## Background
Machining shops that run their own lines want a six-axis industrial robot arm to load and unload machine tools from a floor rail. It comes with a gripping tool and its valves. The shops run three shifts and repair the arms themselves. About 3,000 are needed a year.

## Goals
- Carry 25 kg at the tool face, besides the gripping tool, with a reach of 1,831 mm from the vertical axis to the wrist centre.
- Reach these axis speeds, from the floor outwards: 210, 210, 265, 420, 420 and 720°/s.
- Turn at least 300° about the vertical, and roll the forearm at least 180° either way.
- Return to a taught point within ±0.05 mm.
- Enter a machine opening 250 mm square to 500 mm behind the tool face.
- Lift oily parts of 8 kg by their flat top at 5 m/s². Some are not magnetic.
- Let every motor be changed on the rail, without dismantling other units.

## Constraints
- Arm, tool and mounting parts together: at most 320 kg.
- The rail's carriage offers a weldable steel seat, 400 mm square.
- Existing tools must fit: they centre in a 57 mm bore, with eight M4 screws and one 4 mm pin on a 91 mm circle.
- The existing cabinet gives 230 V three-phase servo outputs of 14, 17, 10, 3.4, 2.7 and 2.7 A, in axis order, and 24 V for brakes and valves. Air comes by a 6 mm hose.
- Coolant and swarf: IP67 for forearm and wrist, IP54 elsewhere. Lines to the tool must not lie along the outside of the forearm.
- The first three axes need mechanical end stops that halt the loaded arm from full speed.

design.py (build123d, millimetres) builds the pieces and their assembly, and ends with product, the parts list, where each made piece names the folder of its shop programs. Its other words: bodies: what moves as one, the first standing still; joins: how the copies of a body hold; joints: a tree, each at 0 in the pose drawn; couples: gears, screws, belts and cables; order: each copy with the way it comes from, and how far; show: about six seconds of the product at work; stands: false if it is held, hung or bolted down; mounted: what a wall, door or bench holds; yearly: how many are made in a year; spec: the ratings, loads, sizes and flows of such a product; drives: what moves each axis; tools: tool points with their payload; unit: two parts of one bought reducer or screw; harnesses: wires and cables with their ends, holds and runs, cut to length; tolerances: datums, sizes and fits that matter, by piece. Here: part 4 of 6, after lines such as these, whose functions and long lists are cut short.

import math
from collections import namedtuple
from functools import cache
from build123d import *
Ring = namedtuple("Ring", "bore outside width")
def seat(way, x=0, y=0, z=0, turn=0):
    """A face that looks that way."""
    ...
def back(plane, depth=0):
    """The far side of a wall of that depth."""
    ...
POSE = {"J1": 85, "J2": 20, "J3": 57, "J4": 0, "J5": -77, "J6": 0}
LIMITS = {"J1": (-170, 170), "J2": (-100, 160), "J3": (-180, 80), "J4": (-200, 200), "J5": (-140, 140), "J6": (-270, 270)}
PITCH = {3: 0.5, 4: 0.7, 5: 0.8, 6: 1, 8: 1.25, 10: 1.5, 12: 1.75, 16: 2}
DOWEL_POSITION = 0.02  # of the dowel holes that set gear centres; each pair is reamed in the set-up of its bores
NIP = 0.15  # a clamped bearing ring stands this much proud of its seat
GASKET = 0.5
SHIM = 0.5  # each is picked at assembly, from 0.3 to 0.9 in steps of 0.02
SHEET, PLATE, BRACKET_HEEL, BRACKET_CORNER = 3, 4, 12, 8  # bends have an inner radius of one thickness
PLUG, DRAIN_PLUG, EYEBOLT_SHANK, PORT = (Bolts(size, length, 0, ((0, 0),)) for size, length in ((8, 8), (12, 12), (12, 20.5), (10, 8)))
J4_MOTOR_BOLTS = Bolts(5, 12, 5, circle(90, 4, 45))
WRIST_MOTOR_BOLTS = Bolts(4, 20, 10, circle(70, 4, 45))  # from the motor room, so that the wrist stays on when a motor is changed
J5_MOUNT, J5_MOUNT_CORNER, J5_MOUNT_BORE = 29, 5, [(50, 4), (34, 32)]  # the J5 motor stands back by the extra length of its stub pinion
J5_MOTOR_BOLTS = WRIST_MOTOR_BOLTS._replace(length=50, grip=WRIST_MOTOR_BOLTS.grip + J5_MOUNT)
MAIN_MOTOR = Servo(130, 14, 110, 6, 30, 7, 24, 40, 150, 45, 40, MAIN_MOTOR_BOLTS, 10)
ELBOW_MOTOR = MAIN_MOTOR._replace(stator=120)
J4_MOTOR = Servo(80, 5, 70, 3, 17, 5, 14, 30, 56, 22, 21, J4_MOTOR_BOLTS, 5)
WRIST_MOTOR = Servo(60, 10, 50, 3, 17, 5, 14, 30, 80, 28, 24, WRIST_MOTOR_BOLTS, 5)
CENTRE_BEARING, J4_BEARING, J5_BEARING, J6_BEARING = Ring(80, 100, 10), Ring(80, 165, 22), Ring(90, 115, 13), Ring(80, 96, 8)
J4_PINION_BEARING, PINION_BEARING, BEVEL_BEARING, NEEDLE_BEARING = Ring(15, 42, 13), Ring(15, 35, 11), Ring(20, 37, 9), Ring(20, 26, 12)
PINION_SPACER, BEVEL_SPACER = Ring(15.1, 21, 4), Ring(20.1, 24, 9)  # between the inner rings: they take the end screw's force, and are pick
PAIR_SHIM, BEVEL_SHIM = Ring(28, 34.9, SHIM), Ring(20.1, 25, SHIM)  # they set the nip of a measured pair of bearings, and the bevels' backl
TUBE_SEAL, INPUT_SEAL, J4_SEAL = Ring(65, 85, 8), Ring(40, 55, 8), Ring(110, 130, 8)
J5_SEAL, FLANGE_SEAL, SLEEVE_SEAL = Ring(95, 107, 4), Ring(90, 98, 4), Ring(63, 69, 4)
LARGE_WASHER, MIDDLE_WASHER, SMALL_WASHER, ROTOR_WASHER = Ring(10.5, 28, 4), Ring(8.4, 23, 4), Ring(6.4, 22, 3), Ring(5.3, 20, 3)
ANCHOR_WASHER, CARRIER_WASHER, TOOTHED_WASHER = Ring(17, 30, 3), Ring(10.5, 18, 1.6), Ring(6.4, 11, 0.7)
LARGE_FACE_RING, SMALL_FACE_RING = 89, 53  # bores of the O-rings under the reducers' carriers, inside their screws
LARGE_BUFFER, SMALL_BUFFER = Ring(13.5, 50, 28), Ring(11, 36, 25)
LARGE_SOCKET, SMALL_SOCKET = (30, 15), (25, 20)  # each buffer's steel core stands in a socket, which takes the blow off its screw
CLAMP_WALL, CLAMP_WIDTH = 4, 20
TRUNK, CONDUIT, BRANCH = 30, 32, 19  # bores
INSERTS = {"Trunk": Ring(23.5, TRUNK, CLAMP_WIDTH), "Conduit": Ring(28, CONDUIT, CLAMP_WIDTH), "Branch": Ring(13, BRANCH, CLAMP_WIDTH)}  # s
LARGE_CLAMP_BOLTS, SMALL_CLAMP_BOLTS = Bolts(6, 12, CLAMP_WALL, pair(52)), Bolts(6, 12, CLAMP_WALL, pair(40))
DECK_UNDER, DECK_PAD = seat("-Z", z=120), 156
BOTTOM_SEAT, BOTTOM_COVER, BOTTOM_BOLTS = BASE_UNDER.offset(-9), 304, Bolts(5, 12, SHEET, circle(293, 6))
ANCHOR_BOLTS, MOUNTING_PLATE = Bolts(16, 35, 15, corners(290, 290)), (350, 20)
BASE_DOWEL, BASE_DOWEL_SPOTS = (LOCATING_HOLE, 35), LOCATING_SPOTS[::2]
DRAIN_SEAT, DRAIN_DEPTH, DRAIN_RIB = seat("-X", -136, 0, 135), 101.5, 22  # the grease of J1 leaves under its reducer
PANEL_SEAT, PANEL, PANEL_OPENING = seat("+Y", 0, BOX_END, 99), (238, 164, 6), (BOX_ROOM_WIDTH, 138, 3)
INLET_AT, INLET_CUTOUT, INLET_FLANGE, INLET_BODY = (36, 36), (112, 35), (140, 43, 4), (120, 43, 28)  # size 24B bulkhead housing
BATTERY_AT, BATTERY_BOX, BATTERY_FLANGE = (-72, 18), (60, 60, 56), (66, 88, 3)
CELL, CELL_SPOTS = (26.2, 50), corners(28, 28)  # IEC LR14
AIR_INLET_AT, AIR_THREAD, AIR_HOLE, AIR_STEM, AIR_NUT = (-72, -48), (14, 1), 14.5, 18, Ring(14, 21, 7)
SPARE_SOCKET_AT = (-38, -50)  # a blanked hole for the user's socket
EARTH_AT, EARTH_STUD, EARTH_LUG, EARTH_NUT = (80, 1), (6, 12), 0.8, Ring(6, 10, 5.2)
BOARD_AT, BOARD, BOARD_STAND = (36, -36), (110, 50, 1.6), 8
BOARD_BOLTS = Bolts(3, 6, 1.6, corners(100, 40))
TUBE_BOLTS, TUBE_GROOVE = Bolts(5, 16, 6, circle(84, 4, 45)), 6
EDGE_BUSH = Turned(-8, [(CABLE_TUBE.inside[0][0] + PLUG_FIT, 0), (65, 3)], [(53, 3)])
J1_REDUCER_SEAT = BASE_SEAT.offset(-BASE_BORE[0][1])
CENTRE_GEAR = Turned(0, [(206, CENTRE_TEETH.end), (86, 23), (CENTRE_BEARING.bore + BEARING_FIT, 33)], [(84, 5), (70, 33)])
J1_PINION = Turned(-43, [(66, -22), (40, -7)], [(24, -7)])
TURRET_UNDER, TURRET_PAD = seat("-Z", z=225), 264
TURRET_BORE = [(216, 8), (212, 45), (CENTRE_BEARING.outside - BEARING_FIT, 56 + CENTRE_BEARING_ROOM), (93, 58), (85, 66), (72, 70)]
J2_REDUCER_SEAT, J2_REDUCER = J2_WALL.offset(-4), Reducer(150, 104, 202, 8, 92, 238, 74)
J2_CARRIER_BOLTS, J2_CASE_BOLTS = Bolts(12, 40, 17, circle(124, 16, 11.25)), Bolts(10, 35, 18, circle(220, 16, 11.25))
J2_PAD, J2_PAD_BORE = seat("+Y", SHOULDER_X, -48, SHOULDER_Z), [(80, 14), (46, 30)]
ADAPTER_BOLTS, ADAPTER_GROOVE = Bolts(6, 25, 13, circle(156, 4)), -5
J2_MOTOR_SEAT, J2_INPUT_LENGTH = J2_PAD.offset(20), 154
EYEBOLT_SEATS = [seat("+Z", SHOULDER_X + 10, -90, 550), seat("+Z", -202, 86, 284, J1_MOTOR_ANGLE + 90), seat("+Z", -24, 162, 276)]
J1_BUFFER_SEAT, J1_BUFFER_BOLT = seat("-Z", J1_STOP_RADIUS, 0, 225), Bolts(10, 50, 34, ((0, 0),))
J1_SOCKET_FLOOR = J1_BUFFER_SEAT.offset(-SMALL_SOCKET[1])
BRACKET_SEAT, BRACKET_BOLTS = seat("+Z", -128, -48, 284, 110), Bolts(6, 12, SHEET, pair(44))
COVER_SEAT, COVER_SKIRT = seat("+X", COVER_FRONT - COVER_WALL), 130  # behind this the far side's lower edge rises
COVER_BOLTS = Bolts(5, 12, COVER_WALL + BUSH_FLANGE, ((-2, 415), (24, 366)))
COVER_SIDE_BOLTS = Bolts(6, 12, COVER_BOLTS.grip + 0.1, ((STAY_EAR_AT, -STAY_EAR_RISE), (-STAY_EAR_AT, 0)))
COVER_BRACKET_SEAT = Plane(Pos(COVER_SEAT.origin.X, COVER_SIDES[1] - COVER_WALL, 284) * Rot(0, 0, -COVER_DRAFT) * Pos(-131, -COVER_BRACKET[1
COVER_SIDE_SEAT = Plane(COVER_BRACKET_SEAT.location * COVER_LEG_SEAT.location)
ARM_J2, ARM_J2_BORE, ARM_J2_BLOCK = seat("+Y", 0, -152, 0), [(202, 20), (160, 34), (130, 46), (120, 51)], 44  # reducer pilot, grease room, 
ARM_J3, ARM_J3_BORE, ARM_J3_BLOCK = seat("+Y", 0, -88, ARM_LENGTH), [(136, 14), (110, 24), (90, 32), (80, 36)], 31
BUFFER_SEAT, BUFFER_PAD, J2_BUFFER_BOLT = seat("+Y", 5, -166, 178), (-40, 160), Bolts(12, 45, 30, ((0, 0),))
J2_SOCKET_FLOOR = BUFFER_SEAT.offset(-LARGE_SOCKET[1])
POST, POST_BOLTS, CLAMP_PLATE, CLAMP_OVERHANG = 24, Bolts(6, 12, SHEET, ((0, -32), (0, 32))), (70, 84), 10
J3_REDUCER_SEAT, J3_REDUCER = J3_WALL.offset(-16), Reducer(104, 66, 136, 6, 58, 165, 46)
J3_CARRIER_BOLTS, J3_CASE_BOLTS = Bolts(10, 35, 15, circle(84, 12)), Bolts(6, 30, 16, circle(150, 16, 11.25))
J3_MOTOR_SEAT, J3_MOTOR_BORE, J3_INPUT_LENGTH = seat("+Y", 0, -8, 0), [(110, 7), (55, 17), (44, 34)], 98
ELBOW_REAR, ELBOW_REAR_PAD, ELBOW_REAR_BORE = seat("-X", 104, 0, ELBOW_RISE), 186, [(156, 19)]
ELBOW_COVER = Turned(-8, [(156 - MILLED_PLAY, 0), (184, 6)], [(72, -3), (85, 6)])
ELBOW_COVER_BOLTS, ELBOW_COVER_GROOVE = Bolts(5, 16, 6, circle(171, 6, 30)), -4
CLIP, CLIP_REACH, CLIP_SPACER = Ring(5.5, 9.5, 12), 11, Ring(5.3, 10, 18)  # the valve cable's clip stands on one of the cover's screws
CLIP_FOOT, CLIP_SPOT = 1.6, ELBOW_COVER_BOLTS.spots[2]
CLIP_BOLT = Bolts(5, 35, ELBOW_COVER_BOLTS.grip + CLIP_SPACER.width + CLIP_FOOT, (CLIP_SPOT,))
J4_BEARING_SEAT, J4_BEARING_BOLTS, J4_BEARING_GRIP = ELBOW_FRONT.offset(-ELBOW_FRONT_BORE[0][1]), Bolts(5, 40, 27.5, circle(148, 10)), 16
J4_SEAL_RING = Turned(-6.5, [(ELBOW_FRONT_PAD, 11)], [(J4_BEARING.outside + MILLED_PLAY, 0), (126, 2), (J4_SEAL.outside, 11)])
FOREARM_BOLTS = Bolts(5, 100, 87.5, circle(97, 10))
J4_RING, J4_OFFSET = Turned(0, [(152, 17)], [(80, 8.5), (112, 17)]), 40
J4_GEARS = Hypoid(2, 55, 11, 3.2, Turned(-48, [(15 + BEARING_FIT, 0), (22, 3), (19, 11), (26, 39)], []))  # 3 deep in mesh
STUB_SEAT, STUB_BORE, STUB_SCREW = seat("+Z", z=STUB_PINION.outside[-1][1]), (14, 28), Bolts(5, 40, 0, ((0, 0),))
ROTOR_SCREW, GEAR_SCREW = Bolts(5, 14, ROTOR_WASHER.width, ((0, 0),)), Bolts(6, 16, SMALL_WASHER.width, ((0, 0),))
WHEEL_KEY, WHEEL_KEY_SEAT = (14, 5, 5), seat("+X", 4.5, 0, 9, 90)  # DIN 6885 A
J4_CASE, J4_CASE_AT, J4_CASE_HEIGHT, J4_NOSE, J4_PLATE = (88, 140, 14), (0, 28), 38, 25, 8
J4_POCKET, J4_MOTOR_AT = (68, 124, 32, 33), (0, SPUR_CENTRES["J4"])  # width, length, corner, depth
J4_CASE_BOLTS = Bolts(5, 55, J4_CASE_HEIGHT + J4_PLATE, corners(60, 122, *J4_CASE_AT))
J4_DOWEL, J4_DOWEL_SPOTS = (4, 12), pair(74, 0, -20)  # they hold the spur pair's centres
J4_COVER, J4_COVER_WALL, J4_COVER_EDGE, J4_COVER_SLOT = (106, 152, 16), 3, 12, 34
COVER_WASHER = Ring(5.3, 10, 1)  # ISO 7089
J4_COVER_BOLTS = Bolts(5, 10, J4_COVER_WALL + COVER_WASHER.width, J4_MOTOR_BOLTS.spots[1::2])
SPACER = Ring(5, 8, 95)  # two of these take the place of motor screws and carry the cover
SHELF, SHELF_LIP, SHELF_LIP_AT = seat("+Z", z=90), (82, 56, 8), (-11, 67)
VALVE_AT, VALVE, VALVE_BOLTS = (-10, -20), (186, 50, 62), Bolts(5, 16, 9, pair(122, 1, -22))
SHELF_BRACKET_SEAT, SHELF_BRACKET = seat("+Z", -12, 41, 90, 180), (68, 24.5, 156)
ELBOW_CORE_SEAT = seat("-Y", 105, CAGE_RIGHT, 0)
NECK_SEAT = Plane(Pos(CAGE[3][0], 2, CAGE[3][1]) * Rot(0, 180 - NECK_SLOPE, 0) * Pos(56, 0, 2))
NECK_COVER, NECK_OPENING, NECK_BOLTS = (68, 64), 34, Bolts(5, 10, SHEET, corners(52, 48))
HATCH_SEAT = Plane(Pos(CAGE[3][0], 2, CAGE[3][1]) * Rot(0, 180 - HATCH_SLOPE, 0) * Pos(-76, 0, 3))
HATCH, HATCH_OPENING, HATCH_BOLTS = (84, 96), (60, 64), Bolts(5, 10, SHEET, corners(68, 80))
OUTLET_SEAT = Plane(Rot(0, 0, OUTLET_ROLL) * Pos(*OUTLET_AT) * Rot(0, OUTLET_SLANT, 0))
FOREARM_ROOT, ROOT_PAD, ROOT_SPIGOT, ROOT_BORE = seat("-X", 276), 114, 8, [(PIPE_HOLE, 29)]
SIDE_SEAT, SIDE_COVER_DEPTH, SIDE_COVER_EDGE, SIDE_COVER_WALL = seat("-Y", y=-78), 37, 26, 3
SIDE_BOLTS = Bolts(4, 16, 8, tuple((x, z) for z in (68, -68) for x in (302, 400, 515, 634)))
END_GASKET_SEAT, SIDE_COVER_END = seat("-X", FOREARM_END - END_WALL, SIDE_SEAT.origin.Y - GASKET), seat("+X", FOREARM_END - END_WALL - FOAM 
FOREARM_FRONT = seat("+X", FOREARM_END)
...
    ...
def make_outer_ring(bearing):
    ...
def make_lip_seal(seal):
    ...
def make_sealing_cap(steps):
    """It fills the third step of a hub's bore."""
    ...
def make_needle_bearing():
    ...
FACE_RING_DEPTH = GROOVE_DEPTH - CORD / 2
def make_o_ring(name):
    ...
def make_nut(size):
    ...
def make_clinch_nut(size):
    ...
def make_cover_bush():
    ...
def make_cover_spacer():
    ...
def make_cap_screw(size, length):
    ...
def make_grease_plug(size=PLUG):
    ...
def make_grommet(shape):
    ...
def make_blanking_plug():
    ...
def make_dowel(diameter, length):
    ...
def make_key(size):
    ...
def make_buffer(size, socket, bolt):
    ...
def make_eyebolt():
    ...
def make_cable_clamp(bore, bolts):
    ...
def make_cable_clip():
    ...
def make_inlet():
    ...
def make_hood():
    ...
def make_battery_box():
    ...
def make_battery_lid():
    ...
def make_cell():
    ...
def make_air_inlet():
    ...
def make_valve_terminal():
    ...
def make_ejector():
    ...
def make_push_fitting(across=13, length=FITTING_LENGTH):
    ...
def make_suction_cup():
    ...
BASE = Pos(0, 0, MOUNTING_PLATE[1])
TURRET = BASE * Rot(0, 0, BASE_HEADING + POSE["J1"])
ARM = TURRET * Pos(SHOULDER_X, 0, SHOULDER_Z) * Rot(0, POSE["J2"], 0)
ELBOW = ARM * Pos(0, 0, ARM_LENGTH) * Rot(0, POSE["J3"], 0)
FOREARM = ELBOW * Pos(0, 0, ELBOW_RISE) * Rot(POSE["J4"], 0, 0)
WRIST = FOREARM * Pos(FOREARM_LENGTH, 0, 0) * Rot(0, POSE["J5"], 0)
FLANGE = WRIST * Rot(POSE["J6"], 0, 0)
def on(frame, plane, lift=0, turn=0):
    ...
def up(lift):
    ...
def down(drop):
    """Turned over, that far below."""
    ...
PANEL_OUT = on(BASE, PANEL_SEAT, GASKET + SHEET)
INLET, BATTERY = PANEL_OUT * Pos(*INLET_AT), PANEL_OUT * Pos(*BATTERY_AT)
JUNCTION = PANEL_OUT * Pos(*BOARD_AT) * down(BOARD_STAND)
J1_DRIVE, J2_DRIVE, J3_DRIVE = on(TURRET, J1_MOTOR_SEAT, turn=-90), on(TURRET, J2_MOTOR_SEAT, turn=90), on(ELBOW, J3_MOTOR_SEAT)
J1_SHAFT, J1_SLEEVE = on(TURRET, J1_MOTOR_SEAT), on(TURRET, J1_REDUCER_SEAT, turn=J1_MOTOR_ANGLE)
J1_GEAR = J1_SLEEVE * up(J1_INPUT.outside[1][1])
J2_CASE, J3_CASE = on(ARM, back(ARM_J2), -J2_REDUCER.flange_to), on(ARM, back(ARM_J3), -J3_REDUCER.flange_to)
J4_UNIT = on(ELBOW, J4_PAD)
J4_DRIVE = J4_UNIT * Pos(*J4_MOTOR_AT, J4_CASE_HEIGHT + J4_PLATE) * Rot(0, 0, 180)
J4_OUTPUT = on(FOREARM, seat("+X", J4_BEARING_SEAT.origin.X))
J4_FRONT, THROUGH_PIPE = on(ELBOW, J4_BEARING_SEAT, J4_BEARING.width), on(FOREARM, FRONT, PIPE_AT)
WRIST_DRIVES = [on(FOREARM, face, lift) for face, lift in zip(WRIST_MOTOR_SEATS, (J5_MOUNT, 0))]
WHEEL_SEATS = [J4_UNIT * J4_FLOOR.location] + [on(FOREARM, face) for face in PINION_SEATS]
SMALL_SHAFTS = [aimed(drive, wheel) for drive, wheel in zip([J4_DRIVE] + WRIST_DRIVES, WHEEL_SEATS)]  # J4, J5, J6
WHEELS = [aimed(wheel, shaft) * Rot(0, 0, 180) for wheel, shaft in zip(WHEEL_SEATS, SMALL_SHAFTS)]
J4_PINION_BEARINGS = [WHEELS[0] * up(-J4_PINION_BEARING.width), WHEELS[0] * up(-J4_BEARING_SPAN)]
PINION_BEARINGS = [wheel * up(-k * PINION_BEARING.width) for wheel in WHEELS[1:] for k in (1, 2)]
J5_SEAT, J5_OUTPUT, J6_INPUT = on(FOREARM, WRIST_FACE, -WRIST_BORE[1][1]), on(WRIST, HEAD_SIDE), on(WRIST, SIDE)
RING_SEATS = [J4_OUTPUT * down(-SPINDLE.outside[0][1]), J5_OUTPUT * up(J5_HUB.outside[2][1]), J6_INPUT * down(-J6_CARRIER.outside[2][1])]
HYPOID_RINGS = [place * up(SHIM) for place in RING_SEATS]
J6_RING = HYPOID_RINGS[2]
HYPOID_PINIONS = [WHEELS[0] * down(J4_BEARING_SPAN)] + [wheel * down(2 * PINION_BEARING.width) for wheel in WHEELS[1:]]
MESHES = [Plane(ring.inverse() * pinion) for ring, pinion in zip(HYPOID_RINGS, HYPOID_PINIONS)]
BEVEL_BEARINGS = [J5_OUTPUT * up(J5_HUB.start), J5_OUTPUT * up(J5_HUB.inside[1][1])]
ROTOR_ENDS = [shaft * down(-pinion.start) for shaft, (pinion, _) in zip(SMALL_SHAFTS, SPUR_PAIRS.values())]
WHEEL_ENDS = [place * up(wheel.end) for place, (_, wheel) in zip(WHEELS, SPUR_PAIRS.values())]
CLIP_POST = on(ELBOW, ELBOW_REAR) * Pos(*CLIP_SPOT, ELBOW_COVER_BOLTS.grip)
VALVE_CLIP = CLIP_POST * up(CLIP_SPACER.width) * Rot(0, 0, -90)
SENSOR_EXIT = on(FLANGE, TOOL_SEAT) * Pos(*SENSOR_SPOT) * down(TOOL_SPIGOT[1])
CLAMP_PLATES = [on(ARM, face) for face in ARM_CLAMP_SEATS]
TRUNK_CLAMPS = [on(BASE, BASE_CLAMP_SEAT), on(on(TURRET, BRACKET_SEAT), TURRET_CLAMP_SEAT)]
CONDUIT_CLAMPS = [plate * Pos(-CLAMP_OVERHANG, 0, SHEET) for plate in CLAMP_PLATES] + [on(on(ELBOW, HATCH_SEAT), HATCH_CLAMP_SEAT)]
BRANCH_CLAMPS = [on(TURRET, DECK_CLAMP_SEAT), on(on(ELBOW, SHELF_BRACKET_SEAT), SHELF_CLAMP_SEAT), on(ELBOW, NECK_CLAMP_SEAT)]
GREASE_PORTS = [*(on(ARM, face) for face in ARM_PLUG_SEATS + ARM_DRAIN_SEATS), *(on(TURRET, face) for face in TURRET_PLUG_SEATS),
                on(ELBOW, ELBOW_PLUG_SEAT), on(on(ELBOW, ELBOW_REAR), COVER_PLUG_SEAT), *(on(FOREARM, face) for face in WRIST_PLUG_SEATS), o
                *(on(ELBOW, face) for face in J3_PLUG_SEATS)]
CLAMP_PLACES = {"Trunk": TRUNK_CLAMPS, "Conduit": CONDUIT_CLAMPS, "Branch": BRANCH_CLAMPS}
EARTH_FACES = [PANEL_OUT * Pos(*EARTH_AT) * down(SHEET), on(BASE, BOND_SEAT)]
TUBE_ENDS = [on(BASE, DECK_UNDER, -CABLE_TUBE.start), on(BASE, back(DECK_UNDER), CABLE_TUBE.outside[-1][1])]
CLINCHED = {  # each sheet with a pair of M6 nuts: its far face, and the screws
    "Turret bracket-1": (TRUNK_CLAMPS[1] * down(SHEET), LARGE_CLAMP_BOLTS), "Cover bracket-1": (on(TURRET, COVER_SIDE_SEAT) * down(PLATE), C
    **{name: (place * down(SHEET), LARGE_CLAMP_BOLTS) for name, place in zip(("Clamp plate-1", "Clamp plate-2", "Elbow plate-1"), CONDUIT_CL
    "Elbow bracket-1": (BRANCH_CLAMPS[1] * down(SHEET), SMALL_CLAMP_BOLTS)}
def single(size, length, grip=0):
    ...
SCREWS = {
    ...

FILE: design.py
    "Main shaft screw": (single(10, 25), [("J1 rotor", J1_SHAFT * down(LARGE_WASHER.width - J1_PINION.start)), ("J2 rotor", J2_DRIVE * down(INPUT_WEB)), ("J3 rotor", J3_DRIVE * down(INPUT_WEB))]),
    "J1 buffer screw": (J1_BUFFER_BOLT, [("turret", on(TURRET, J1_SOCKET_FLOOR))]),
    "J2 carrier screw": (J2_CARRIER_BOLTS, [("turret", on(TURRET, back(J2_REDUCER_SEAT)))]),
    "Adapter screw": (ADAPTER_BOLTS, [("turret", on(TURRET, J2_PAD))]),
    "Shoulder cover screw": (COVER_BOLTS, [("turret", on(TURRET, COVER_SEAT))]),
    "Cover side screw": (COVER_SIDE_BOLTS, [("turret", on(TURRET, COVER_SIDE_SEAT))]),
    "Cover bracket screw": (BRACKET_BOLTS._replace(grip=PLATE), [("turret", on(TURRET, COVER_BRACKET_SEAT))]),
    "Bracket screw": (BRACKET_BOLTS, [("turret", on(TURRET, BRACKET_SEAT)), ("elbow", on(ELBOW, SHELF_BRACKET_SEAT))]),
    "Large clamp screw": (LARGE_CLAMP_BOLTS, list(zip(("base", "turret", "lower arm", "lower arm", "elbow"), TRUNK_CLAMPS + CONDUIT_CLAMPS))),
    "Small clamp screw": (SMALL_CLAMP_BOLTS, list(zip(("turret", "elbow", "elbow"), BRANCH_CLAMPS))),
    "J2 case screw": (J2_CASE_BOLTS, [("lower arm", on(ARM, ARM_J2))]),
    "J3 case screw": (J3_CASE_BOLTS, [("lower arm", on(ARM, ARM_J3))]),
    "J2 buffer screw": (J2_BUFFER_BOLT, [("lower arm", on(ARM, J2_SOCKET_FLOOR))]),
    "Post screw": (POST_BOLTS, [("lower arm", plate) for plate in CLAMP_PLATES]),
    "J3 carrier screw": (J3_CARRIER_BOLTS, [("elbow", on(ELBOW, back(J3_REDUCER_SEAT), CARRIER_WASHER.width))]),
    "J4 bearing screw": (J4_BEARING_BOLTS, [("elbow", on(ELBOW, J4_BEARING_SEAT))]),
    "Elbow cover screw": (ELBOW_COVER_BOLTS._replace(spots=[spot for spot in ELBOW_COVER_BOLTS.spots if spot != CLIP_SPOT]), [("elbow", on(ELBOW, ELBOW_REAR))]),
    "Clip screw": (CLIP_BOLT, [("elbow", on(ELBOW, ELBOW_REAR))]),
    "Elbow plate screw": (HATCH_BOLTS, [("elbow", on(ELBOW, HATCH_SEAT))]),
    "Neck cover screw": (NECK_BOLTS, [("elbow", on(ELBOW, NECK_SEAT))]),
    "J4 housing screw": (J4_CASE_BOLTS, [("elbow", J4_UNIT)]),
    "J4 motor screw": (J4_MOTOR_BOLTS._replace(spots=J4_MOTOR_BOLTS.spots[::2]), [("elbow", J4_DRIVE)]),
    "J4 cover screw": (J4_COVER_BOLTS, [("elbow", J4_DRIVE * up(J4_MOTOR.flange + SPACER.width))]),
    "Valve screw": (VALVE_BOLTS, [("elbow", on(ELBOW, SHELF))]),
    "Forearm screw": (FOREARM_BOLTS, [("forearm", on(FOREARM, FOREARM_ROOT))]),
    "Side cover screw": (SIDE_BOLTS, [("forearm", on(FOREARM, SIDE_SEAT, GASKET))]),
    "J5 motor screw": (J5_MOTOR_BOLTS, [("forearm", WRIST_DRIVES[0] * up(-J5_MOUNT))]),
    "Wrist motor screw": (WRIST_MOTOR_BOLTS, [("forearm", WRIST_DRIVES[1])]),
    "Rotor screw": (ROTOR_SCREW, list(zip(("J4 rotor", "J6 rotor"), ROTOR_ENDS[::2]))),
    "Stub screw": (STUB_SCREW, [("J5 rotor", ROTOR_ENDS[1])]),
    "Gear screw": (GEAR_SCREW, list(zip(("J4 pinion", "J5 pinion", "J6 pinion"), WHEEL_ENDS))),
    "Wrist screw": (WRIST_BOLTS, [("forearm", on(FOREARM, FOREARM_FRONT))]),
    "Keeper screw": (KEEPER_BOLTS, [("forearm", on(FOREARM, face)) for face in KEEPER_SEATS]),
    "Clamp ring screw": (J5_CLAMP_BOLTS, [("forearm", on(FOREARM, J5_CLAMP_SEAT))]),
    "Wrist cover screw": (WRIST_COVER_BOLTS, [("forearm", on(FOREARM, WRIST_FACE))]),
    "J5 ring screw": (J5_BOLTS, [("wrist", J5_OUTPUT)]),
    "Retainer screw": (RETAINER_BOLTS, [("wrist", on(WRIST, J6_FACE))]),
    "J6 ring screw": (J6_RING_BOLTS, [("bevel shaft", J6_RING)]),
    "Bevel shaft screw": (BEVEL_END_SCREW, [("bevel shaft", J6_INPUT * up(BEVEL_PINION.outside[-1][1]))]),
    "Flange screw": (FLANGE_BOLTS, [("flange", on(FLANGE, J6_FACE))]),
    "Tool screw": (TOOL_BOLTS, [("flange", on(FLANGE, TOOL_SEAT))]),
    "Root screw": (ROOT_BOLTS, [("flange", on(FLANGE, seat("-X", BAR_START, turn=180)))]),
    "Bar screw": (BAR_BOLTS, [("flange", on(FLANGE, face)) for face in BAR_SEATS]),
    "Ejector screw": (EJECTOR_BOLTS, [("flange", on(FLANGE, BAR_SEATS[0]))]),
}
COUNTERSUNK = {"Clamp ring screw"}


@cache
def make_countersunk_screw(size, length):
    with BuildPart() as screw:
        revolved(Plane.XY, [(0, -length), (0.4 * size, -length), (size / 2, 0.1 * size - length), (size / 2, -0.62 * size), (1.12 * size, 0), (0, 0)])
        prism(Plane.XY, 2.5, 6, -1.8, 0, Mode.SUBTRACT)
    return screw.part


def screws(name):
    bolts, sets = SCREWS[name]
    screw = (make_countersunk_screw if name in COUNTERSUNK else make_cap_screw)(bolts.size, bolts.length)
    return [face * Pos(*spot, bolts.grip) * screw for _, face in sets for spot in bolts.spots]


def copies(piece, places):
    return [place * piece for place in places]


def inserts(name):
    ring = INSERTS[name]
    return copies(make_ring(ring), [on(clamp * up(ring.outside / 2 + CLAMP_WALL), SIDE, -ring.width / 2) for clamp in CLAMP_PLACES[name]])


if __name__ == "__main__":
    assembly = Compound(children=[
        BASE * make_base(),  # Base-1
        Location() * make_mounting_plate(),  # Mounting plate-1
        on(BASE, BOTTOM_SEAT) * make_bottom_cover(),  # Bottom cover-1
        *copies(make_dowel(*BASE_DOWEL), [Pos(*spot) for spot in BASE_DOWEL_SPOTS]),  # Base dowel
        on(BASE, DRAIN_SEAT) * make_grease_plug(DRAIN_PLUG),  # Drain plug-1
        on(BASE, PANEL_SEAT) * make_connector_gasket(),  # Connector gasket-1
        on(BASE, PANEL_SEAT, GASKET) * make_connector_plate(),  # Connector plate-1
        INLET * make_inlet(),  # Main connector-1
        INLET * up(INLET_BODY[2]) * make_hood(),  # Connector hood-1
        BATTERY * make_battery_box(),  # Battery box-1
        BATTERY * up(BATTERY_FLANGE[2]) * make_battery_lid(),  # Battery lid-1
        *copies(make_cell(), [BATTERY * Pos(*spot, BATTERY_FLANGE[2] - CELL[1]) for spot in CELL_SPOTS]),  # Backup cell
        PANEL_OUT * Pos(*AIR_INLET_AT) * make_air_inlet(),  # Air inlet-1
        PANEL_OUT * Pos(*AIR_INLET_AT) * down(SHEET) * make_nut(AIR_NUT),  # Air inlet nut-1
        PANEL_OUT * Pos(*EARTH_AT) * down(0) * make_dowel(*EARTH_STUD),  # Earth stud-1
        *copies(make_ring(TOOTHED_WASHER), EARTH_FACES),  # Earth washer
        EARTH_FACES[0] * up(TOOTHED_WASHER.width + EARTH_LUG) * make_nut(EARTH_NUT),  # Earth nut-1
        *copies(make_clinch_nut(4), [PANEL_OUT * Pos(*spot) * down(SHEET) for bolts in panel_threads() for spot in bolts.spots]),  # Panel nut
        *copies(make_clinch_nut(6), [face * Pos(u, -v) for face, bolts in CLINCHED.values() for u, v in bolts.spots]),  # Clinch nut
        JUNCTION * make_junction_board(),  # Junction board-1
        *copies(make_ring(Ring(3, 4.2, BOARD_STAND)), [JUNCTION * Pos(*spot, -BOARD_STAND) for spot in BOARD_BOLTS.spots]),  # Standoff
        *copies(make_ring(ANCHOR_WASHER), [BASE * Pos(*spot, ANCHOR_BOLTS.grip) for spot in ANCHOR_BOLTS.spots]),  # Anchor washer
        on(BASE, back(DECK_UNDER)) * make_cable_tube(),  # Cable tube-1
        *copies(make_grommet(EDGE_BUSH), TUBE_ENDS),  # Edge bush
        on(BASE, J1_REDUCER_SEAT) * make_j1_carrier(),  # J1 reducer carrier-1
        on(TURRET, J1_REDUCER_SEAT) * make_j1_case(),  # J1 reducer case-1
        J1_SLEEVE * make_j1_input(),  # J1 reducer input-1
        on(TURRET, TURRET_UNDER, -3.5) * make_o_ring("J1"),  # J1 O-ring-1
        *copies(make_o_ring("Carrier"), [on(BASE, J1_REDUCER_SEAT, FACE_RING_DEPTH), on(TURRET, J2_REDUCER_SEAT, FACE_RING_DEPTH)]),  # Carrier O-ring
        J1_GEAR * make_centre_gear(),  # Centre gear-1
        J1_GEAR * up(CENTRE_GEAR.outside[1][1]) * make_inner_ring(CENTRE_BEARING),  # Centre bearing inner-1
        J1_GEAR * up(CENTRE_GEAR.outside[1][1]) * make_outer_ring(CENTRE_BEARING),  # Centre bearing outer-1
        TURRET * make_turret(),  # Turret-1
        *copies(make_lip_seal(TUBE_SEAL), [on(TURRET, back(TURRET_UNDER), TURRET_BORE[3][1]), on(ELBOW, ELBOW_REAR, ELBOW_COVER.inside[0][1])]),  # Tube seal
        *copies(make_stator(MAIN_MOTOR), [J1_DRIVE, J2_DRIVE]),  # Main motor stator
        *copies(make_rotor(MAIN_MOTOR), [J1_SHAFT, J2_DRIVE]),  # Main motor rotor
        *copies(make_brake(MAIN_MOTOR), [J1_DRIVE, J2_DRIVE]),  # Main motor brake
        *copies(make_encoder(MAIN_MOTOR), [J1_DRIVE, J2_DRIVE]),  # Main motor encoder
        *copies(make_o_ring("Motor"), [drive * up(-MAIN_MOTOR.pilot / 2) for drive in (J1_DRIVE, J2_DRIVE, J3_DRIVE)]),  # Motor O-ring
        J1_SHAFT * make_j1_pinion(),  # J1 pinion-1
        J1_SHAFT * down(-J1_PINION.start) * make_ring(LARGE_WASHER),  # Pinion washer-1
        on(TURRET, J1_BUFFER_SEAT) * make_buffer(SMALL_BUFFER, SMALL_SOCKET, J1_BUFFER_BOLT),  # J1 buffer-1
        *copies(make_eyebolt(), [on(TURRET, face) for face in EYEBOLT_SEATS]),  # Eyebolt
        on(TURRET, BRACKET_SEAT) * make_turret_bracket(),  # Turret bracket-1
        TURRET * make_shoulder_cover(),  # Shoulder cover-1
        on(TURRET, COVER_BRACKET_SEAT) * make_cover_bracket(),  # Cover bracket-1
        *copies(make_cover_bush(), [on(TURRET, face) * Pos(*spot, bolts.grip) for face, bolts in ((COVER_SEAT, COVER_BOLTS), (COVER_SIDE_SEAT, COVER_SIDE_BOLTS)) for spot in bolts.spots]),  # Cover bush
        on(TURRET, J2_PAD) * make_motor_adapter(),  # Motor adapter-1
        on(BASE, DECK_UNDER, -TUBE_GROOVE) * make_o_ring("Tube"),  # Tube O-ring-1
        on(TURRET, J2_PAD, ADAPTER_GROOVE) * make_o_ring("Adapter"),  # Adapter O-ring-1
        *copies(make_lip_seal(INPUT_SEAL), [drive * up(-J3_MOTOR_BORE[1][1]) for drive in (J2_DRIVE, J3_DRIVE)]),  # Input seal
        on(TURRET, J2_REDUCER_SEAT) * make_reducer_carrier(J2_REDUCER, J2_CARRIER_BOLTS, LARGE_FACE_RING),  # J2 reducer carrier-1
        J2_CASE * make_reducer_case(J2_REDUCER, J2_CASE_BOLTS),  # J2 reducer case-1
        J2_DRIVE * make_input_gear(J2_INPUT_LENGTH),  # J2 reducer input-1
        on(ARM, ARM_J2, -6) * make_o_ring("J2"),  # J2 O-ring-1
        ARM * make_lower_arm(),  # Lower arm-1
        on(ARM, ARM_J2, -ARM_J2_BORE[2][1]) * make_sealing_cap(ARM_J2_BORE),  # J2 window cap-1
        on(ARM, ARM_J3, -ARM_J3_BORE[2][1]) * make_sealing_cap(ARM_J3_BORE),  # J3 window cap-1
        on(ARM, BUFFER_SEAT) * make_buffer(LARGE_BUFFER, LARGE_SOCKET, J2_BUFFER_BOLT),  # J2 buffer-1
        *copies(make_grease_plug(), GREASE_PORTS),  # Grease plug
        *copies(make_clamp_plate(), CLAMP_PLATES),  # Clamp plate

        *copies(make_cable_clamp(TRUNK, LARGE_CLAMP_BOLTS), TRUNK_CLAMPS),  # Trunk clamp
        *copies(make_cable_clamp(CONDUIT, LARGE_CLAMP_BOLTS), CONDUIT_CLAMPS),  # Conduit clamp
        *copies(make_cable_clamp(BRANCH, SMALL_CLAMP_BOLTS), BRANCH_CLAMPS),  # Branch clamp
        *inserts("Trunk"),  # Trunk insert
        *inserts("Conduit"),  # Conduit insert
        *inserts("Branch"),  # Branch insert
        on(ELBOW, J3_REDUCER_SEAT) * make_reducer_carrier(J3_REDUCER, J3_CARRIER_BOLTS, SMALL_FACE_RING),  # J3 reducer carrier-1
        J3_CASE * make_reducer_case(J3_REDUCER, J3_CASE_BOLTS),  # J3 reducer case-1
        J3_DRIVE * make_input_gear(J3_INPUT_LENGTH),  # J3 reducer input-1
        on(ARM, ARM_J3, -6) * make_o_ring("J3"),  # J3 O-ring-1
        on(ELBOW, J3_REDUCER_SEAT, FACE_RING_DEPTH) * make_o_ring("J3 carrier"),  # J3 carrier O-ring-1
        ELBOW * make_elbow(),  # Elbow-1
        *copies(make_ring(CARRIER_WASHER), [on(ELBOW, back(J3_REDUCER_SEAT)) * Pos(*spot, J3_CARRIER_BOLTS.grip) for spot in J3_CARRIER_BOLTS.spots]),  # Carrier washer
        *copies(make_blanking_plug(), [on(ELBOW, ELBOW_CORE_SEAT), PANEL_OUT * Pos(*SPARE_SOCKET_AT)]),  # Blanking plug
        J3_DRIVE * make_stator(ELBOW_MOTOR),  # J3 motor stator-1
        J3_DRIVE * make_rotor(ELBOW_MOTOR),  # J3 motor rotor-1
        J3_DRIVE * make_brake(ELBOW_MOTOR),  # J3 motor brake-1
        J3_DRIVE * make_encoder(ELBOW_MOTOR),  # J3 motor encoder-1
        on(ELBOW, HATCH_SEAT) * make_elbow_plate(),  # Elbow plate-1
        on(ELBOW, NECK_SEAT) * make_neck_cover(),  # Neck cover-1
        on(ELBOW, SHELF_BRACKET_SEAT) * make_elbow_bracket(),  # Elbow bracket-1
        on(ELBOW, SHELF) * make_valve_terminal(),  # Valve terminal-1
        on(ELBOW, ELBOW_REAR) * make_elbow_cover(),  # Elbow cover-1
        on(ELBOW, ELBOW_REAR, ELBOW_COVER_GROOVE) * make_o_ring("Elbow"),  # Elbow O-ring-1
        CLIP_POST * make_ring(CLIP_SPACER),  # Clip spacer-1
        VALVE_CLIP * make_cable_clip(),  # Cable clip-1
        J4_FRONT * make_j4_seal_ring(),  # J4 seal ring-1
        J4_FRONT * up(J4_SEAL_RING.inside[1][1]) * make_lip_seal(J4_SEAL),  # J4 seal-1
        J4_OUTPUT * up(J4_BEARING.width) * make_j4_seal_track(),  # J4 seal track-1
        on(ELBOW, J4_BEARING_SEAT) * make_outer_ring(J4_BEARING),  # J4 bearing outer-1
        J4_OUTPUT * make_inner_ring(J4_BEARING),  # J4 bearing inner-1
        J4_OUTPUT * make_j4_spindle(),  # J4 spindle-1
        J4_OUTPUT * make_liner_tube(),  # Liner tube-1
        RING_SEATS[0] * make_j4_ring_shim(),  # J4 ring shim-1
        HYPOID_RINGS[0] * make_hypoid_ring(J4_RING, FOREARM_BOLTS, J4_GEARS, MESHES[0]),  # J4 hypoid ring-1
        HYPOID_PINIONS[0] * make_hypoid_pinion(J4_GEARS),  # J4 hypoid pinion-1
        *copies(make_inner_ring(J4_PINION_BEARING), J4_PINION_BEARINGS),  # J4 pinion bearing inner
        *copies(make_outer_ring(J4_PINION_BEARING), J4_PINION_BEARINGS),  # J4 pinion bearing outer
        J4_PINION_BEARINGS[1] * up(J4_PINION_BEARING.width) * make_ring(PINION_SPACER),  # Pinion spacer-1
        J4_UNIT * make_j4_housing(),  # J4 housing-1
        *copies(make_dowel(*J4_DOWEL), [J4_UNIT * Pos(*spot, J4_CASE_HEIGHT - J4_DOWEL[1] / 2) for spot in J4_DOWEL_SPOTS]),  # J4 dowel
        J4_UNIT * up(J4_CASE_HEIGHT) * make_j4_motor_plate(),  # J4 motor plate-1
        J4_DRIVE * make_stator(J4_MOTOR),  # J4 motor stator-1
        SMALL_SHAFTS[0] * make_rotor(J4_MOTOR),  # J4 motor rotor-1
        J4_DRIVE * make_brake(J4_MOTOR),  # J4 motor brake-1
        J4_DRIVE * make_encoder(J4_MOTOR),  # J4 motor encoder-1
        J4_UNIT * Pos(*J4_MOTOR_AT) * make_j4_motor_cover(),  # J4 motor cover-1
        *copies(make_cover_spacer(), [J4_DRIVE * Pos(*spot, J4_MOTOR.flange) for spot in J4_COVER_BOLTS.spots]),  # Cover spacer
        *copies(make_ring(COVER_WASHER), [J4_DRIVE * Pos(*spot, J4_MOTOR.flange + SPACER.width + J4_COVER_WALL) for spot in J4_COVER_BOLTS.spots]),  # Cover washer
        *copies(make_spur_pinion(), SMALL_SHAFTS[::2]),  # Spur pinion
        SMALL_SHAFTS[1] * make_stub_pinion(),  # Stub pinion-1
        WHEELS[0] * make_j4_wheel(),  # J4 wheel-1
        WHEELS[1] * make_j5_wheel(),  # J5 wheel-1
        WHEELS[2] * make_spur_wheel(),  # Spur wheel-1
        *copies(make_ring(ROTOR_WASHER), ROTOR_ENDS[::2]),  # Rotor washer
        *copies(make_ring(SMALL_WASHER), WHEEL_ENDS),  # Gear washer
        *copies(make_inner_ring(PINION_BEARING), PINION_BEARINGS),  # Pinion bearing inner
        *copies(make_outer_ring(PINION_BEARING), PINION_BEARINGS),  # Pinion bearing outer
        *copies(make_key(WHEEL_KEY), [on(wheel, WHEEL_KEY_SEAT) for wheel in WHEELS]),  # Wheel key
        FOREARM * make_forearm(),  # Forearm-1
        THROUGH_PIPE * make_through_pipe(),  # Through pipe-1
        on(THROUGH_PIPE, OUTLET_SEAT) * make_outlet_sleeve(),  # Outlet sleeve-1
        on(FOREARM, WRIST_MOTOR_SEATS[0]) * make_j5_motor_mount(),  # J5 motor mount-1
        on(FOREARM, SIDE_SEAT) * make_side_gasket(),  # Side gasket-1
        on(FOREARM, END_GASKET_SEAT) * make_end_gasket(),  # End gasket-1
        FOREARM * Pos(0, -GASKET) * make_side_cover(),  # Side cover-1
        *copies(make_stator(WRIST_MOTOR), WRIST_DRIVES),  # Wrist motor stator
        *copies(make_rotor(WRIST_MOTOR), SMALL_SHAFTS[1:]),  # Wrist motor rotor
        *copies(make_brake(WRIST_MOTOR), WRIST_DRIVES),  # Wrist motor brake
        *copies(make_encoder(WRIST_MOTOR), WRIST_DRIVES),  # Wrist motor encoder
        *copies(make_dowel(*DOWEL), [on(FOREARM, FOREARM_FRONT, -DOWEL[1] / 2) * Pos(*spot) for spot in DOWEL_SPOTS]),  # Wrist dowel
        FOREARM * make_wrist_housing(),  # Wrist housing-1
        *copies(make_ring(PAIR_SHIM), [place * up(-PINION_BORE[0][1]) for place in WHEEL_SEATS[1:]]),  # Pair shim
        *copies(make_needle_bearing(), [place * up(-PINION_BORE[2][1]) for place in WHEEL_SEATS[1:]]),  # Needle bearing
        *copies(make_bearing_keeper(), [on(FOREARM, face, NIP) for face in KEEPER_SEATS]),  # Bearing keeper
        *copies(make_wrist_ring_shim(), RING_SEATS[1:]),  # Wrist ring shim
        HYPOID_PINIONS[1] * make_hypoid_pinion(J5_GEARS),  # J5 hypoid pinion-1
        HYPOID_PINIONS[2] * make_hypoid_pinion(J6_GEARS),  # J6 hypoid pinion-1
        HYPOID_RINGS[1] * make_hypoid_ring(WRIST_RING, J5_BOLTS, J5_GEARS, MESHES[1]),  # J5 hypoid ring-1
        HYPOID_RINGS[2] * make_hypoid_ring(WRIST_RING, J6_RING_BOLTS, J6_GEARS, MESHES[2]),  # J6 hypoid ring-1
        on(FOREARM, J5_SEAL_FACE, -J5_SEAL_BORE[0][1]) * make_lip_seal(J5_SEAL),  # J5 seal-1
        J5_SEAT * make_outer_ring(J5_BEARING),  # J5 bearing outer-1
        J5_OUTPUT * make_inner_ring(J5_BEARING),  # J5 bearing inner-1
        on(FOREARM, J5_CLAMP_SEAT, NIP) * make_j5_clamp_ring(),  # J5 clamp ring-1
        on(FOREARM, WRIST_FACE) * make_wrist_gasket(),  # Wrist gasket-1
        on(FOREARM, WRIST_FACE, GASKET) * make_wrist_cover(),  # Wrist cover-1
        J5_OUTPUT * make_j5_hub(),  # J5 hub-1
        *copies(make_inner_ring(BEVEL_BEARING), BEVEL_BEARINGS),  # Bevel bearing inner
        *copies(make_outer_ring(BEVEL_BEARING), BEVEL_BEARINGS),  # Bevel bearing outer
        BEVEL_BEARINGS[0] * up(BEVEL_BEARING.width) * make_ring(BEVEL_SPACER),  # Bevel spacer-1
        BEVEL_BEARINGS[0] * up(-SHIM) * make_ring(BEVEL_SHIM),  # Bevel shim-1
        J6_INPUT * make_bevel_pinion(),  # Bevel pinion-1
        on(J6_INPUT, J6_KEY_SEAT) * make_key(J6_KEY),  # Bevel key-1
        J6_INPUT * make_j6_carrier(),  # J6 carrier-1
        J6_INPUT * up(J6_CARRIER.inside[0][1]) * make_ring(MIDDLE_WASHER),  # Bevel washer-1
        WRIST * make_wrist_head(),  # Wrist head-1
        J5_OUTPUT * make_seal_sleeve(),  # Seal sleeve-1
        on(WRIST, HEAD_FRONT) * down(HEAD_BORE[2][1] - SLEEVE_SEAL.width) * make_lip_seal(SLEEVE_SEAL),  # Sleeve seal-1
        on(WRIST, J6_FACE, -J6_BEARING.width) * make_outer_ring(J6_BEARING),  # J6 bearing outer-1
        on(FLANGE, J6_FACE, -J6_BEARING.width) * make_inner_ring(J6_BEARING),  # J6 bearing inner-1
        on(WRIST, J6_FACE) * make_j6_retainer(),  # J6 retainer-1
        on(WRIST, J6_FACE, RETAINER_BORE[1][1] - RETAINER_BORE[0][1]) * make_lip_seal(FLANGE_SEAL),  # Flange seal-1
        on(FLANGE, FRONT) * make_bevel_wheel(),  # Bevel wheel-1
        on(FLANGE, FRONT) * make_tool_flange(),  # Tool flange-1
        on(FLANGE, TOOL_SEAT, -FLANGE_PIN[1] / 2) * Pos(*FLANGE_PIN_SPOT[0]) * make_dowel(*FLANGE_PIN),  # Flange pin-1
        on(FLANGE, TOOL_SEAT) * make_tool_plate(),  # Tool plate-1
        SENSOR_EXIT * make_grommet(SENSOR_GROMMET),  # Sensor grommet-1
        FLANGE * make_root_block(),  # Root block-1
        FLANGE * make_nose_block(),  # Nose block-1
        *copies(make_tool_bar(), [on(FLANGE, face) for face in BAR_SEATS]),  # Tool bar
        *copies(make_dowel(*DOWEL), [on(FLANGE, face, -DOWEL[1] / 2) * Pos(*spot) for face in BAR_SEATS for spot in BAR_PIN_SPOTS]),  # Bar dowel
        on(FLANGE, BAR_SEATS[0]) * make_ejector(),  # Ejector-1
        *copies(make_push_fitting(), [on(FLANGE, NOSE_PORT), on(FLANGE, PLATE_PORT)]),  # Push fitting
        on(FLANGE, SWIVEL_SEAT) * make_push_fitting(17, SWIVEL_LENGTH),  # Rotary fitting-1
        on(FLANGE, CUP_SEAT) * make_suction_cup(),  # Suction cup-1
        *screws("Anchor screw"),  # Anchor screw
        *screws("Bottom screw"),  # Bottom screw
        *screws("Plate screw"),  # Plate screw
        *screws("Connector screw"),  # Connector screw
        *screws("Battery screw"),  # Battery screw
        *screws("Battery box screw"),  # Battery box screw
        *screws("Earth screw"),  # Earth screw
        *screws("Board screw"),  # Board screw
        *screws("Tube screw"),  # Tube screw
        *screws("J1 carrier screw"),  # J1 carrier screw
        *screws("J1 case screw"),  # J1 case screw
        *screws("Centre gear screw"),  # Centre gear screw
        *screws("J1 motor screw"),  # J1 motor screw
        *screws("Blanking screw"),  # Blanking screw
        *screws("Main motor screw"),  # Main motor screw
        *screws("Main shaft screw"),  # Main shaft screw
        *screws("J1 buffer screw"),  # J1 buffer screw
        *screws("J2 carrier screw"),  # J2 carrier screw
        *screws("Adapter screw"),  # Adapter screw
        *screws("Shoulder cover screw"),  # Shoulder cover screw
        *screws("Cover side screw"),  # Cover side screw
        *screws("Cover bracket screw"),  # Cover bracket screw
        *screws("Bracket screw"),  # Bracket screw
        *screws("Large clamp screw"),  # Large clamp screw
        *screws("Small clamp screw"),  # Small clamp screw
        *screws("J2 case screw"),  # J2 case screw
        *screws("J3 case screw"),  # J3 case screw
        *screws("J2 buffer screw"),  # J2 buffer screw
        *screws("Post screw"),  # Post screw
        *screws("J3 carrier screw"),  # J3 carrier screw
        *screws("J4 bearing screw"),  # J4 bearing screw
        *screws("Elbow cover screw"),  # Elbow cover screw
        *screws("Clip screw"),  # Clip screw
        *screws("Elbow plate screw"),  # Elbow plate screw
        *screws("Neck cover screw"),  # Neck cover screw
        *screws("J4 housing screw"),  # J4 housing screw
        *screws("J4 motor screw"),  # J4 motor screw
        *screws("J4 cover screw"),  # J4 cover screw
        *screws("Valve screw"),  # Valve screw
        *screws("Forearm screw"),  # Forearm screw
        *screws("Side cover screw"),  # Side cover screw
        *screws("J5 motor screw"),  # J5 motor screw
        *screws("Wrist motor screw"),  # Wrist motor screw
        *screws("Rotor screw"),  # Rotor screw
        *screws("Stub screw"),  # Stub screw
        *screws("Gear screw"),  # Gear screw
        *screws("Wrist screw"),  # Wrist screw
        *screws("Keeper screw"),  # Keeper screw
        *screws("Clamp ring screw"),  # Clamp ring screw
        *screws("Wrist cover screw"),  # Wrist cover screw
        *screws("J5 ring screw"),  # J5 ring screw
        *screws("Retainer screw"),  # Retainer screw
        *screws("J6 ring screw"),  # J6 ring screw
        *screws("Bevel shaft screw"),  # Bevel shaft screw
        *screws("Flange screw"),  # Flange screw
        *screws("Tool screw"),  # Tool screw
        *screws("Root screw"),  # Root screw
        *screws("Bar screw"),  # Bar screw
        *screws("Ejector screw"),  # Ejector screw
    ])


def every(name, count, first=1):
    return [f"{name}-{k}" for k in range(first, first + count)]


def screw_set(name, which=0):
    count = len(SCREWS[name][0].spots)
    return every(name, count, which * count + 1)


def point(place, x=0, y=0, z=0):
    return [round(v, 3) for v in (place * Pos(x, y, z)).position]


def way(place, x=0, y=0, z=1):
    return [round(v, 6) for v in ((place * Pos(x, y, z)).position - place.position).normalized()]


def put(names, place, travel, sign=1):
    return {"put": [names] if isinstance(names, str) else names, "from": way(place, z=sign), "travel": travel}


def wound_in(name, place, gears, travel):
    """A hypoid pinion is screwed into its ring's teeth for the last 30 of its way."""
    return {"put": [name], "path": [[length * v for v in way(place)] for length in (30, travel - 30)], "lead": gears.lead, "at": point(place)}


def screwed(name, which=0):
    bolts, sets = SCREWS[name]
    return put(screw_set(name, which), sets[which][1], bolts.length + 2)


def group(name, first, *steps):
    return {"group": name, "steps": [{"put": [first] if isinstance(first, str) else first}, *steps]}


def nuts_of(*sheets):
    return [nut for sheet in sheets for nut in every("Clinch nut", 2, 2 * list(CLINCHED).index(sheet) + 1)]


def with_nuts(name, sheet, *steps):
    return group(name, sheet, put(nuts_of(sheet), CLINCHED[sheet][0], 5), *steps)


def lined(clamp):
    insert, place = CLAMP_INSERTS[clamp]
    return group(clamp.lower(), clamp, put(insert, on(place, SIDE), CLAMP_WIDTH + 2))


def plugs(*numbers):
    return [put(f"Grease plug-{k}", GREASE_PORTS[k - 1], 16) for k in numbers]


def threads(plane, bolts, depth=0, male=False):
    depth = depth or thread_depths(bolts)[0]
    return [{"male": male, "d": bolts.size, "pitch": PITCH[bolts.size], "from": point(plane.location, *spot), "to": point(plane.location, *spot, -depth)} for spot in bolts.spots]


def doweled(plane, spots, diameter, on_face):
    """A joint face as datum, and its two dowel holes."""
    holes = [{"at": point(plane.location, *spot, -2), "d": diameter, "size": "H7", "position": DOWEL_POSITION} for spot in spots]
    return {"datums": [point(plane.location, *on_face)], "features": holes}


def made(name, material, finish):
    return {name: {"folder": name.lower().replace(" ", "_"), "material": material, "finish": finish}}


def bought(name, sold_as, finish, material, grams, **more):
    return {name: {"bought": sold_as, "finish": finish, "material": material, "grams": grams, **more}}


def motor_pieces(name, sold_as, motor, grams):
    return {**bought(f"{name} stator", sold_as, BLACK, "steel", round(0.58 * grams)),
            **bought(f"{name} rotor", sold_as, "steel", "steel", round(0.22 * grams), threads=threads(seat("-Z", z=-motor.reach), single(motor.end_screw, 0), 2.25 * motor.end_screw)),
            **bought(f"{name} brake", sold_as, BLACK, "steel", round(0.16 * grams)),
            **bought(f"{name} encoder", sold_as, "#c8202c plastic", "PA6-GF30", round(0.04 * grams))}


def motor_copies(name, number=1, parts=("stator", "rotor", "brake", "encoder")):
    return [f"{name} {part}-{number}" for part in parts]


def reducer_pieces(axis, sold_as, bolts, grams, **input_threads):
    return {**bought(f"{axis} reducer case", sold_as, "blackened steel", "steel", grams[0]),
            **bought(f"{axis} reducer carrier", sold_as, "steel", "steel", grams[1], threads=threads(seat("-Z"), bolts)),
            **bought(f"{axis} reducer input", sold_as, "steel", "steel", grams[2], **input_threads)}


def hypoid_pieces(axis, gears, grams):
    sold_as = f"high-ratio hypoid gear set {gears.teeth}:{gears.starts}, case hardened, lapped pair, pinion {gears.shaft.outside[-1][0]:.0f} mm"
    return {**bought(f"{axis} hypoid ring", sold_as, "steel", "steel", grams[0]),
            **bought(f"{axis} hypoid pinion", sold_as, "steel", "steel", grams[1], threads=threads(seat("-Z", z=gears.shaft.start), GEAR_SCREW))}


def bearing_pieces(name, kind, bearing, grams):
    sold_as = f"{kind} {bearing.bore} x {bearing.outside} x {bearing.width}"
    return {**bought(f"{name} inner", sold_as, "steel", "steel", round(0.35 * grams)), **bought(f"{name} outer", sold_as, "steel", "steel", round(0.65 * grams))}


def rings(name, number=1):
    return [f"{name} inner-{number}", f"{name} outer-{number}"]


def lip_seal(name, seal, grams):
    return bought(name, f"radial shaft lip seal {seal.bore} x {seal.outside} x {seal.width} NBR", "black rubber", "rubber NBR", grams)


def hinge(name, parent, child, place, **more):
    return {"name": name, "type": "hinge", "on": parent, "moves": child, "at": point(place), "axis": way(place), **more}


def axis(name, parent, child, place):
    return hinge(name, parent, child, place, range=[limit - POSE[name] for limit in LIMITS[name]])


YELLOW, BLACK, BASE_GREY = "#f7c900 paint", "#17191a paint", "#1f2325 paint"
IRON, CAST_ALLOY, DIE_ALLOY, BAR_ALLOY = "ductile iron", "aluminium A356", "aluminium A380", "aluminium 6061-T6"
GEAR_STEEL, HUB_STEEL, SHAFT_STEEL, RACE_STEEL = "case-hardening steel 16MnCr5", "alloy steel 42CrMo4", "steel C45", "bearing steel 100Cr6"
PLATE_STEEL, SHEET_STEEL = "mild steel S235", "steel DC01"
FIXED_PARTS = ("stator", "brake", "encoder")
MAIN_CONNECTOR = "modular heavy-duty connector size 24B, 500 V, with 40 A, 16 A and 10 A modules and a screened signal module, housing and latched hood"
REDUCER_RATIO = {"J1": 36.75, "J2": 140, "J3": 105}
SPUR_COPIES = {"J4": ["Spur pinion-1", "J4 wheel-1"], "J5": ["Stub pinion-1", "J5 wheel-1"], "J6": ["Spur pinion-2", "Spur wheel-1"]}
PINION_RINGS = [every("J4 pinion bearing inner", 2), every("Pinion bearing inner", 2), every("Pinion bearing inner", 2, 3)]
CARRIER_WASHERS = every("Carrier washer", len(J3_CARRIER_BOLTS.spots))
CLAMP_INSERTS = {f"{name} clamp-{k}": (f"{name} insert-{k}", place) for name, places in CLAMP_PLACES.items() for k, place in enumerate(places, 1)}

# Supply rails, all but the last from the controller's cabinet through the main connector:
#   230 V three-phase from the six-axis servo amplifier: J1 14 A, J2 17 A, J3 10 A, J4 3.4 A, J5 and J6 2.7 A, three times that in peaks; six cores a motor
#     the motors give 0.7 N m an ampere, and so 207 V of back EMF at J2's 4900 rpm; they reach top speed in short moves, under less than rated torque
#   24 V, 1 A a brake, from the amplifier's brake outputs: two of these cores
#   5 V, 0.8 A for the six encoders, through the junction board: one screened cable each, with its serial pair to the servo processor
#     the board joins the screens to the earthed connector plate and to the controller's cable
#   24 V, 0.4 A from five robot outputs: the valve cable, which also feeds the vacuum switch and brings its signal to a robot input
#   6 V, 1 mA from the four backup cells through the board's fuse and diode keeps the encoders counting.
# The stop buttons and the fence gate open the cabinet's two contactors, which cuts the drives and the brake rail, so that the brakes close.
MOTOR_FEEDS = {1: (4, 14), 2: (4, 17), 3: (2.5, 10), 4: (0.5, 3.4), 5: (0.5, 2.7), 6: (0.5, 2.7)}  # mm2, amps; loose cores, which bear the joints' twist, in closed sleeves and outside the arm in conduit
BRAKE_FEED = (0.5, 1)
POWER_CORES = [("U", "black"), ("V", "brown"), ("W", "grey"), ("PE", "green-yellow"), ("BK+", "red"), ("BK-", "blue")]
MOTOR_PLUGS = {1: ("M23 6", "M12 8"), 2: ("M23 6", "M12 8"), 3: ("M17 7", "M12 8"), **dict.fromkeys((4, 5, 6), ("M12 power 6", "M8 8"))}  # power, encoder
# The contacts of the power cores. The earth contact, which leads and is joined to the shell, is the third of an M23 5+PE, and the last of an M17 6+PE and of an M12 5+PE (IEC 61076-2-111 M)
POWER_PINS = {"M23 6": (1, 2, 6, 3, 4, 5), "M17 7": (1, 2, 3, 7, 4, 5), "M12 power 6": (1, 2, 3, 6, 4, 5)}
SIGNAL_COLOURS = ["red", "black", "green", "yellow", "pink", "grey"]
PAIR_COLOURS = SIGNAL_COLOURS + ["blue"]  # each is twisted with a white core
HOSE = {"kind": "PU hose 6x4", "d": 6}
VALVE_PORTS = [on(ELBOW, SHELF) * seat("+Y", VALVE_AT[0] - VALVE[0] / 2 + x, VALVE_AT[1] + VALVE[1] / 2, 16).location for x in (12, 34)]  # supply, outlet
VALVE_SOCKET = on(ELBOW, SHELF) * Pos(VALVE_AT[0] + VALVE[0] / 2 - 7, VALVE_AT[1] + 12, VALVE[2])
EJECTOR_PORTS = [on(FLANGE, seat(side + "X", BAR_SEATS[0].origin.X + EJECTOR_AT[0], 0, NOSE_PORT.origin.Z), EJECTOR[0] / 2) for side in "-+"]


def end(copy, by, place, **more):
    return {"on": copy, "by": by, "at": point(place), "out": way(place), **more}


def motor_ends(k, name, number, motor, drive, exits=(None, None)):
    owners = ("encoder" if motor is WRIST_MOTOR else "stator", "encoder")
    return {f"{kind}{k}": end(f"{name} {owner}-{number}", plug, on(drive, mouth), keyed=f"marked J{k}, and cut to length", **({"exit": exit} if exit else {"row": way(drive, 0, 1, 0)}))
            for kind, owner, plug, mouth, exit in zip(("power", "encoder"), owners, MOTOR_PLUGS[k], motor_sockets(motor), exits)}


def clamped(name):
    return {f"{name.lower()}{k}": {"by": f"{name} insert-{k}", "at": point(place, z=INSERTS[name].outside / 2 + CLAMP_WALL), "along": way(place, 0, 1, 0)} for k, place in enumerate(CLAMP_PLACES[name], 1)}


def sleeved(start, length, plug):
    return {"via": [start, length, plug], "cover": "sleeve"}


def led(frame, *spots):
    return [point(frame, *spot) for spot in spots]


ARM_HARNESS = {
    "name": "Arm harness", "after": "@elbow bracket",
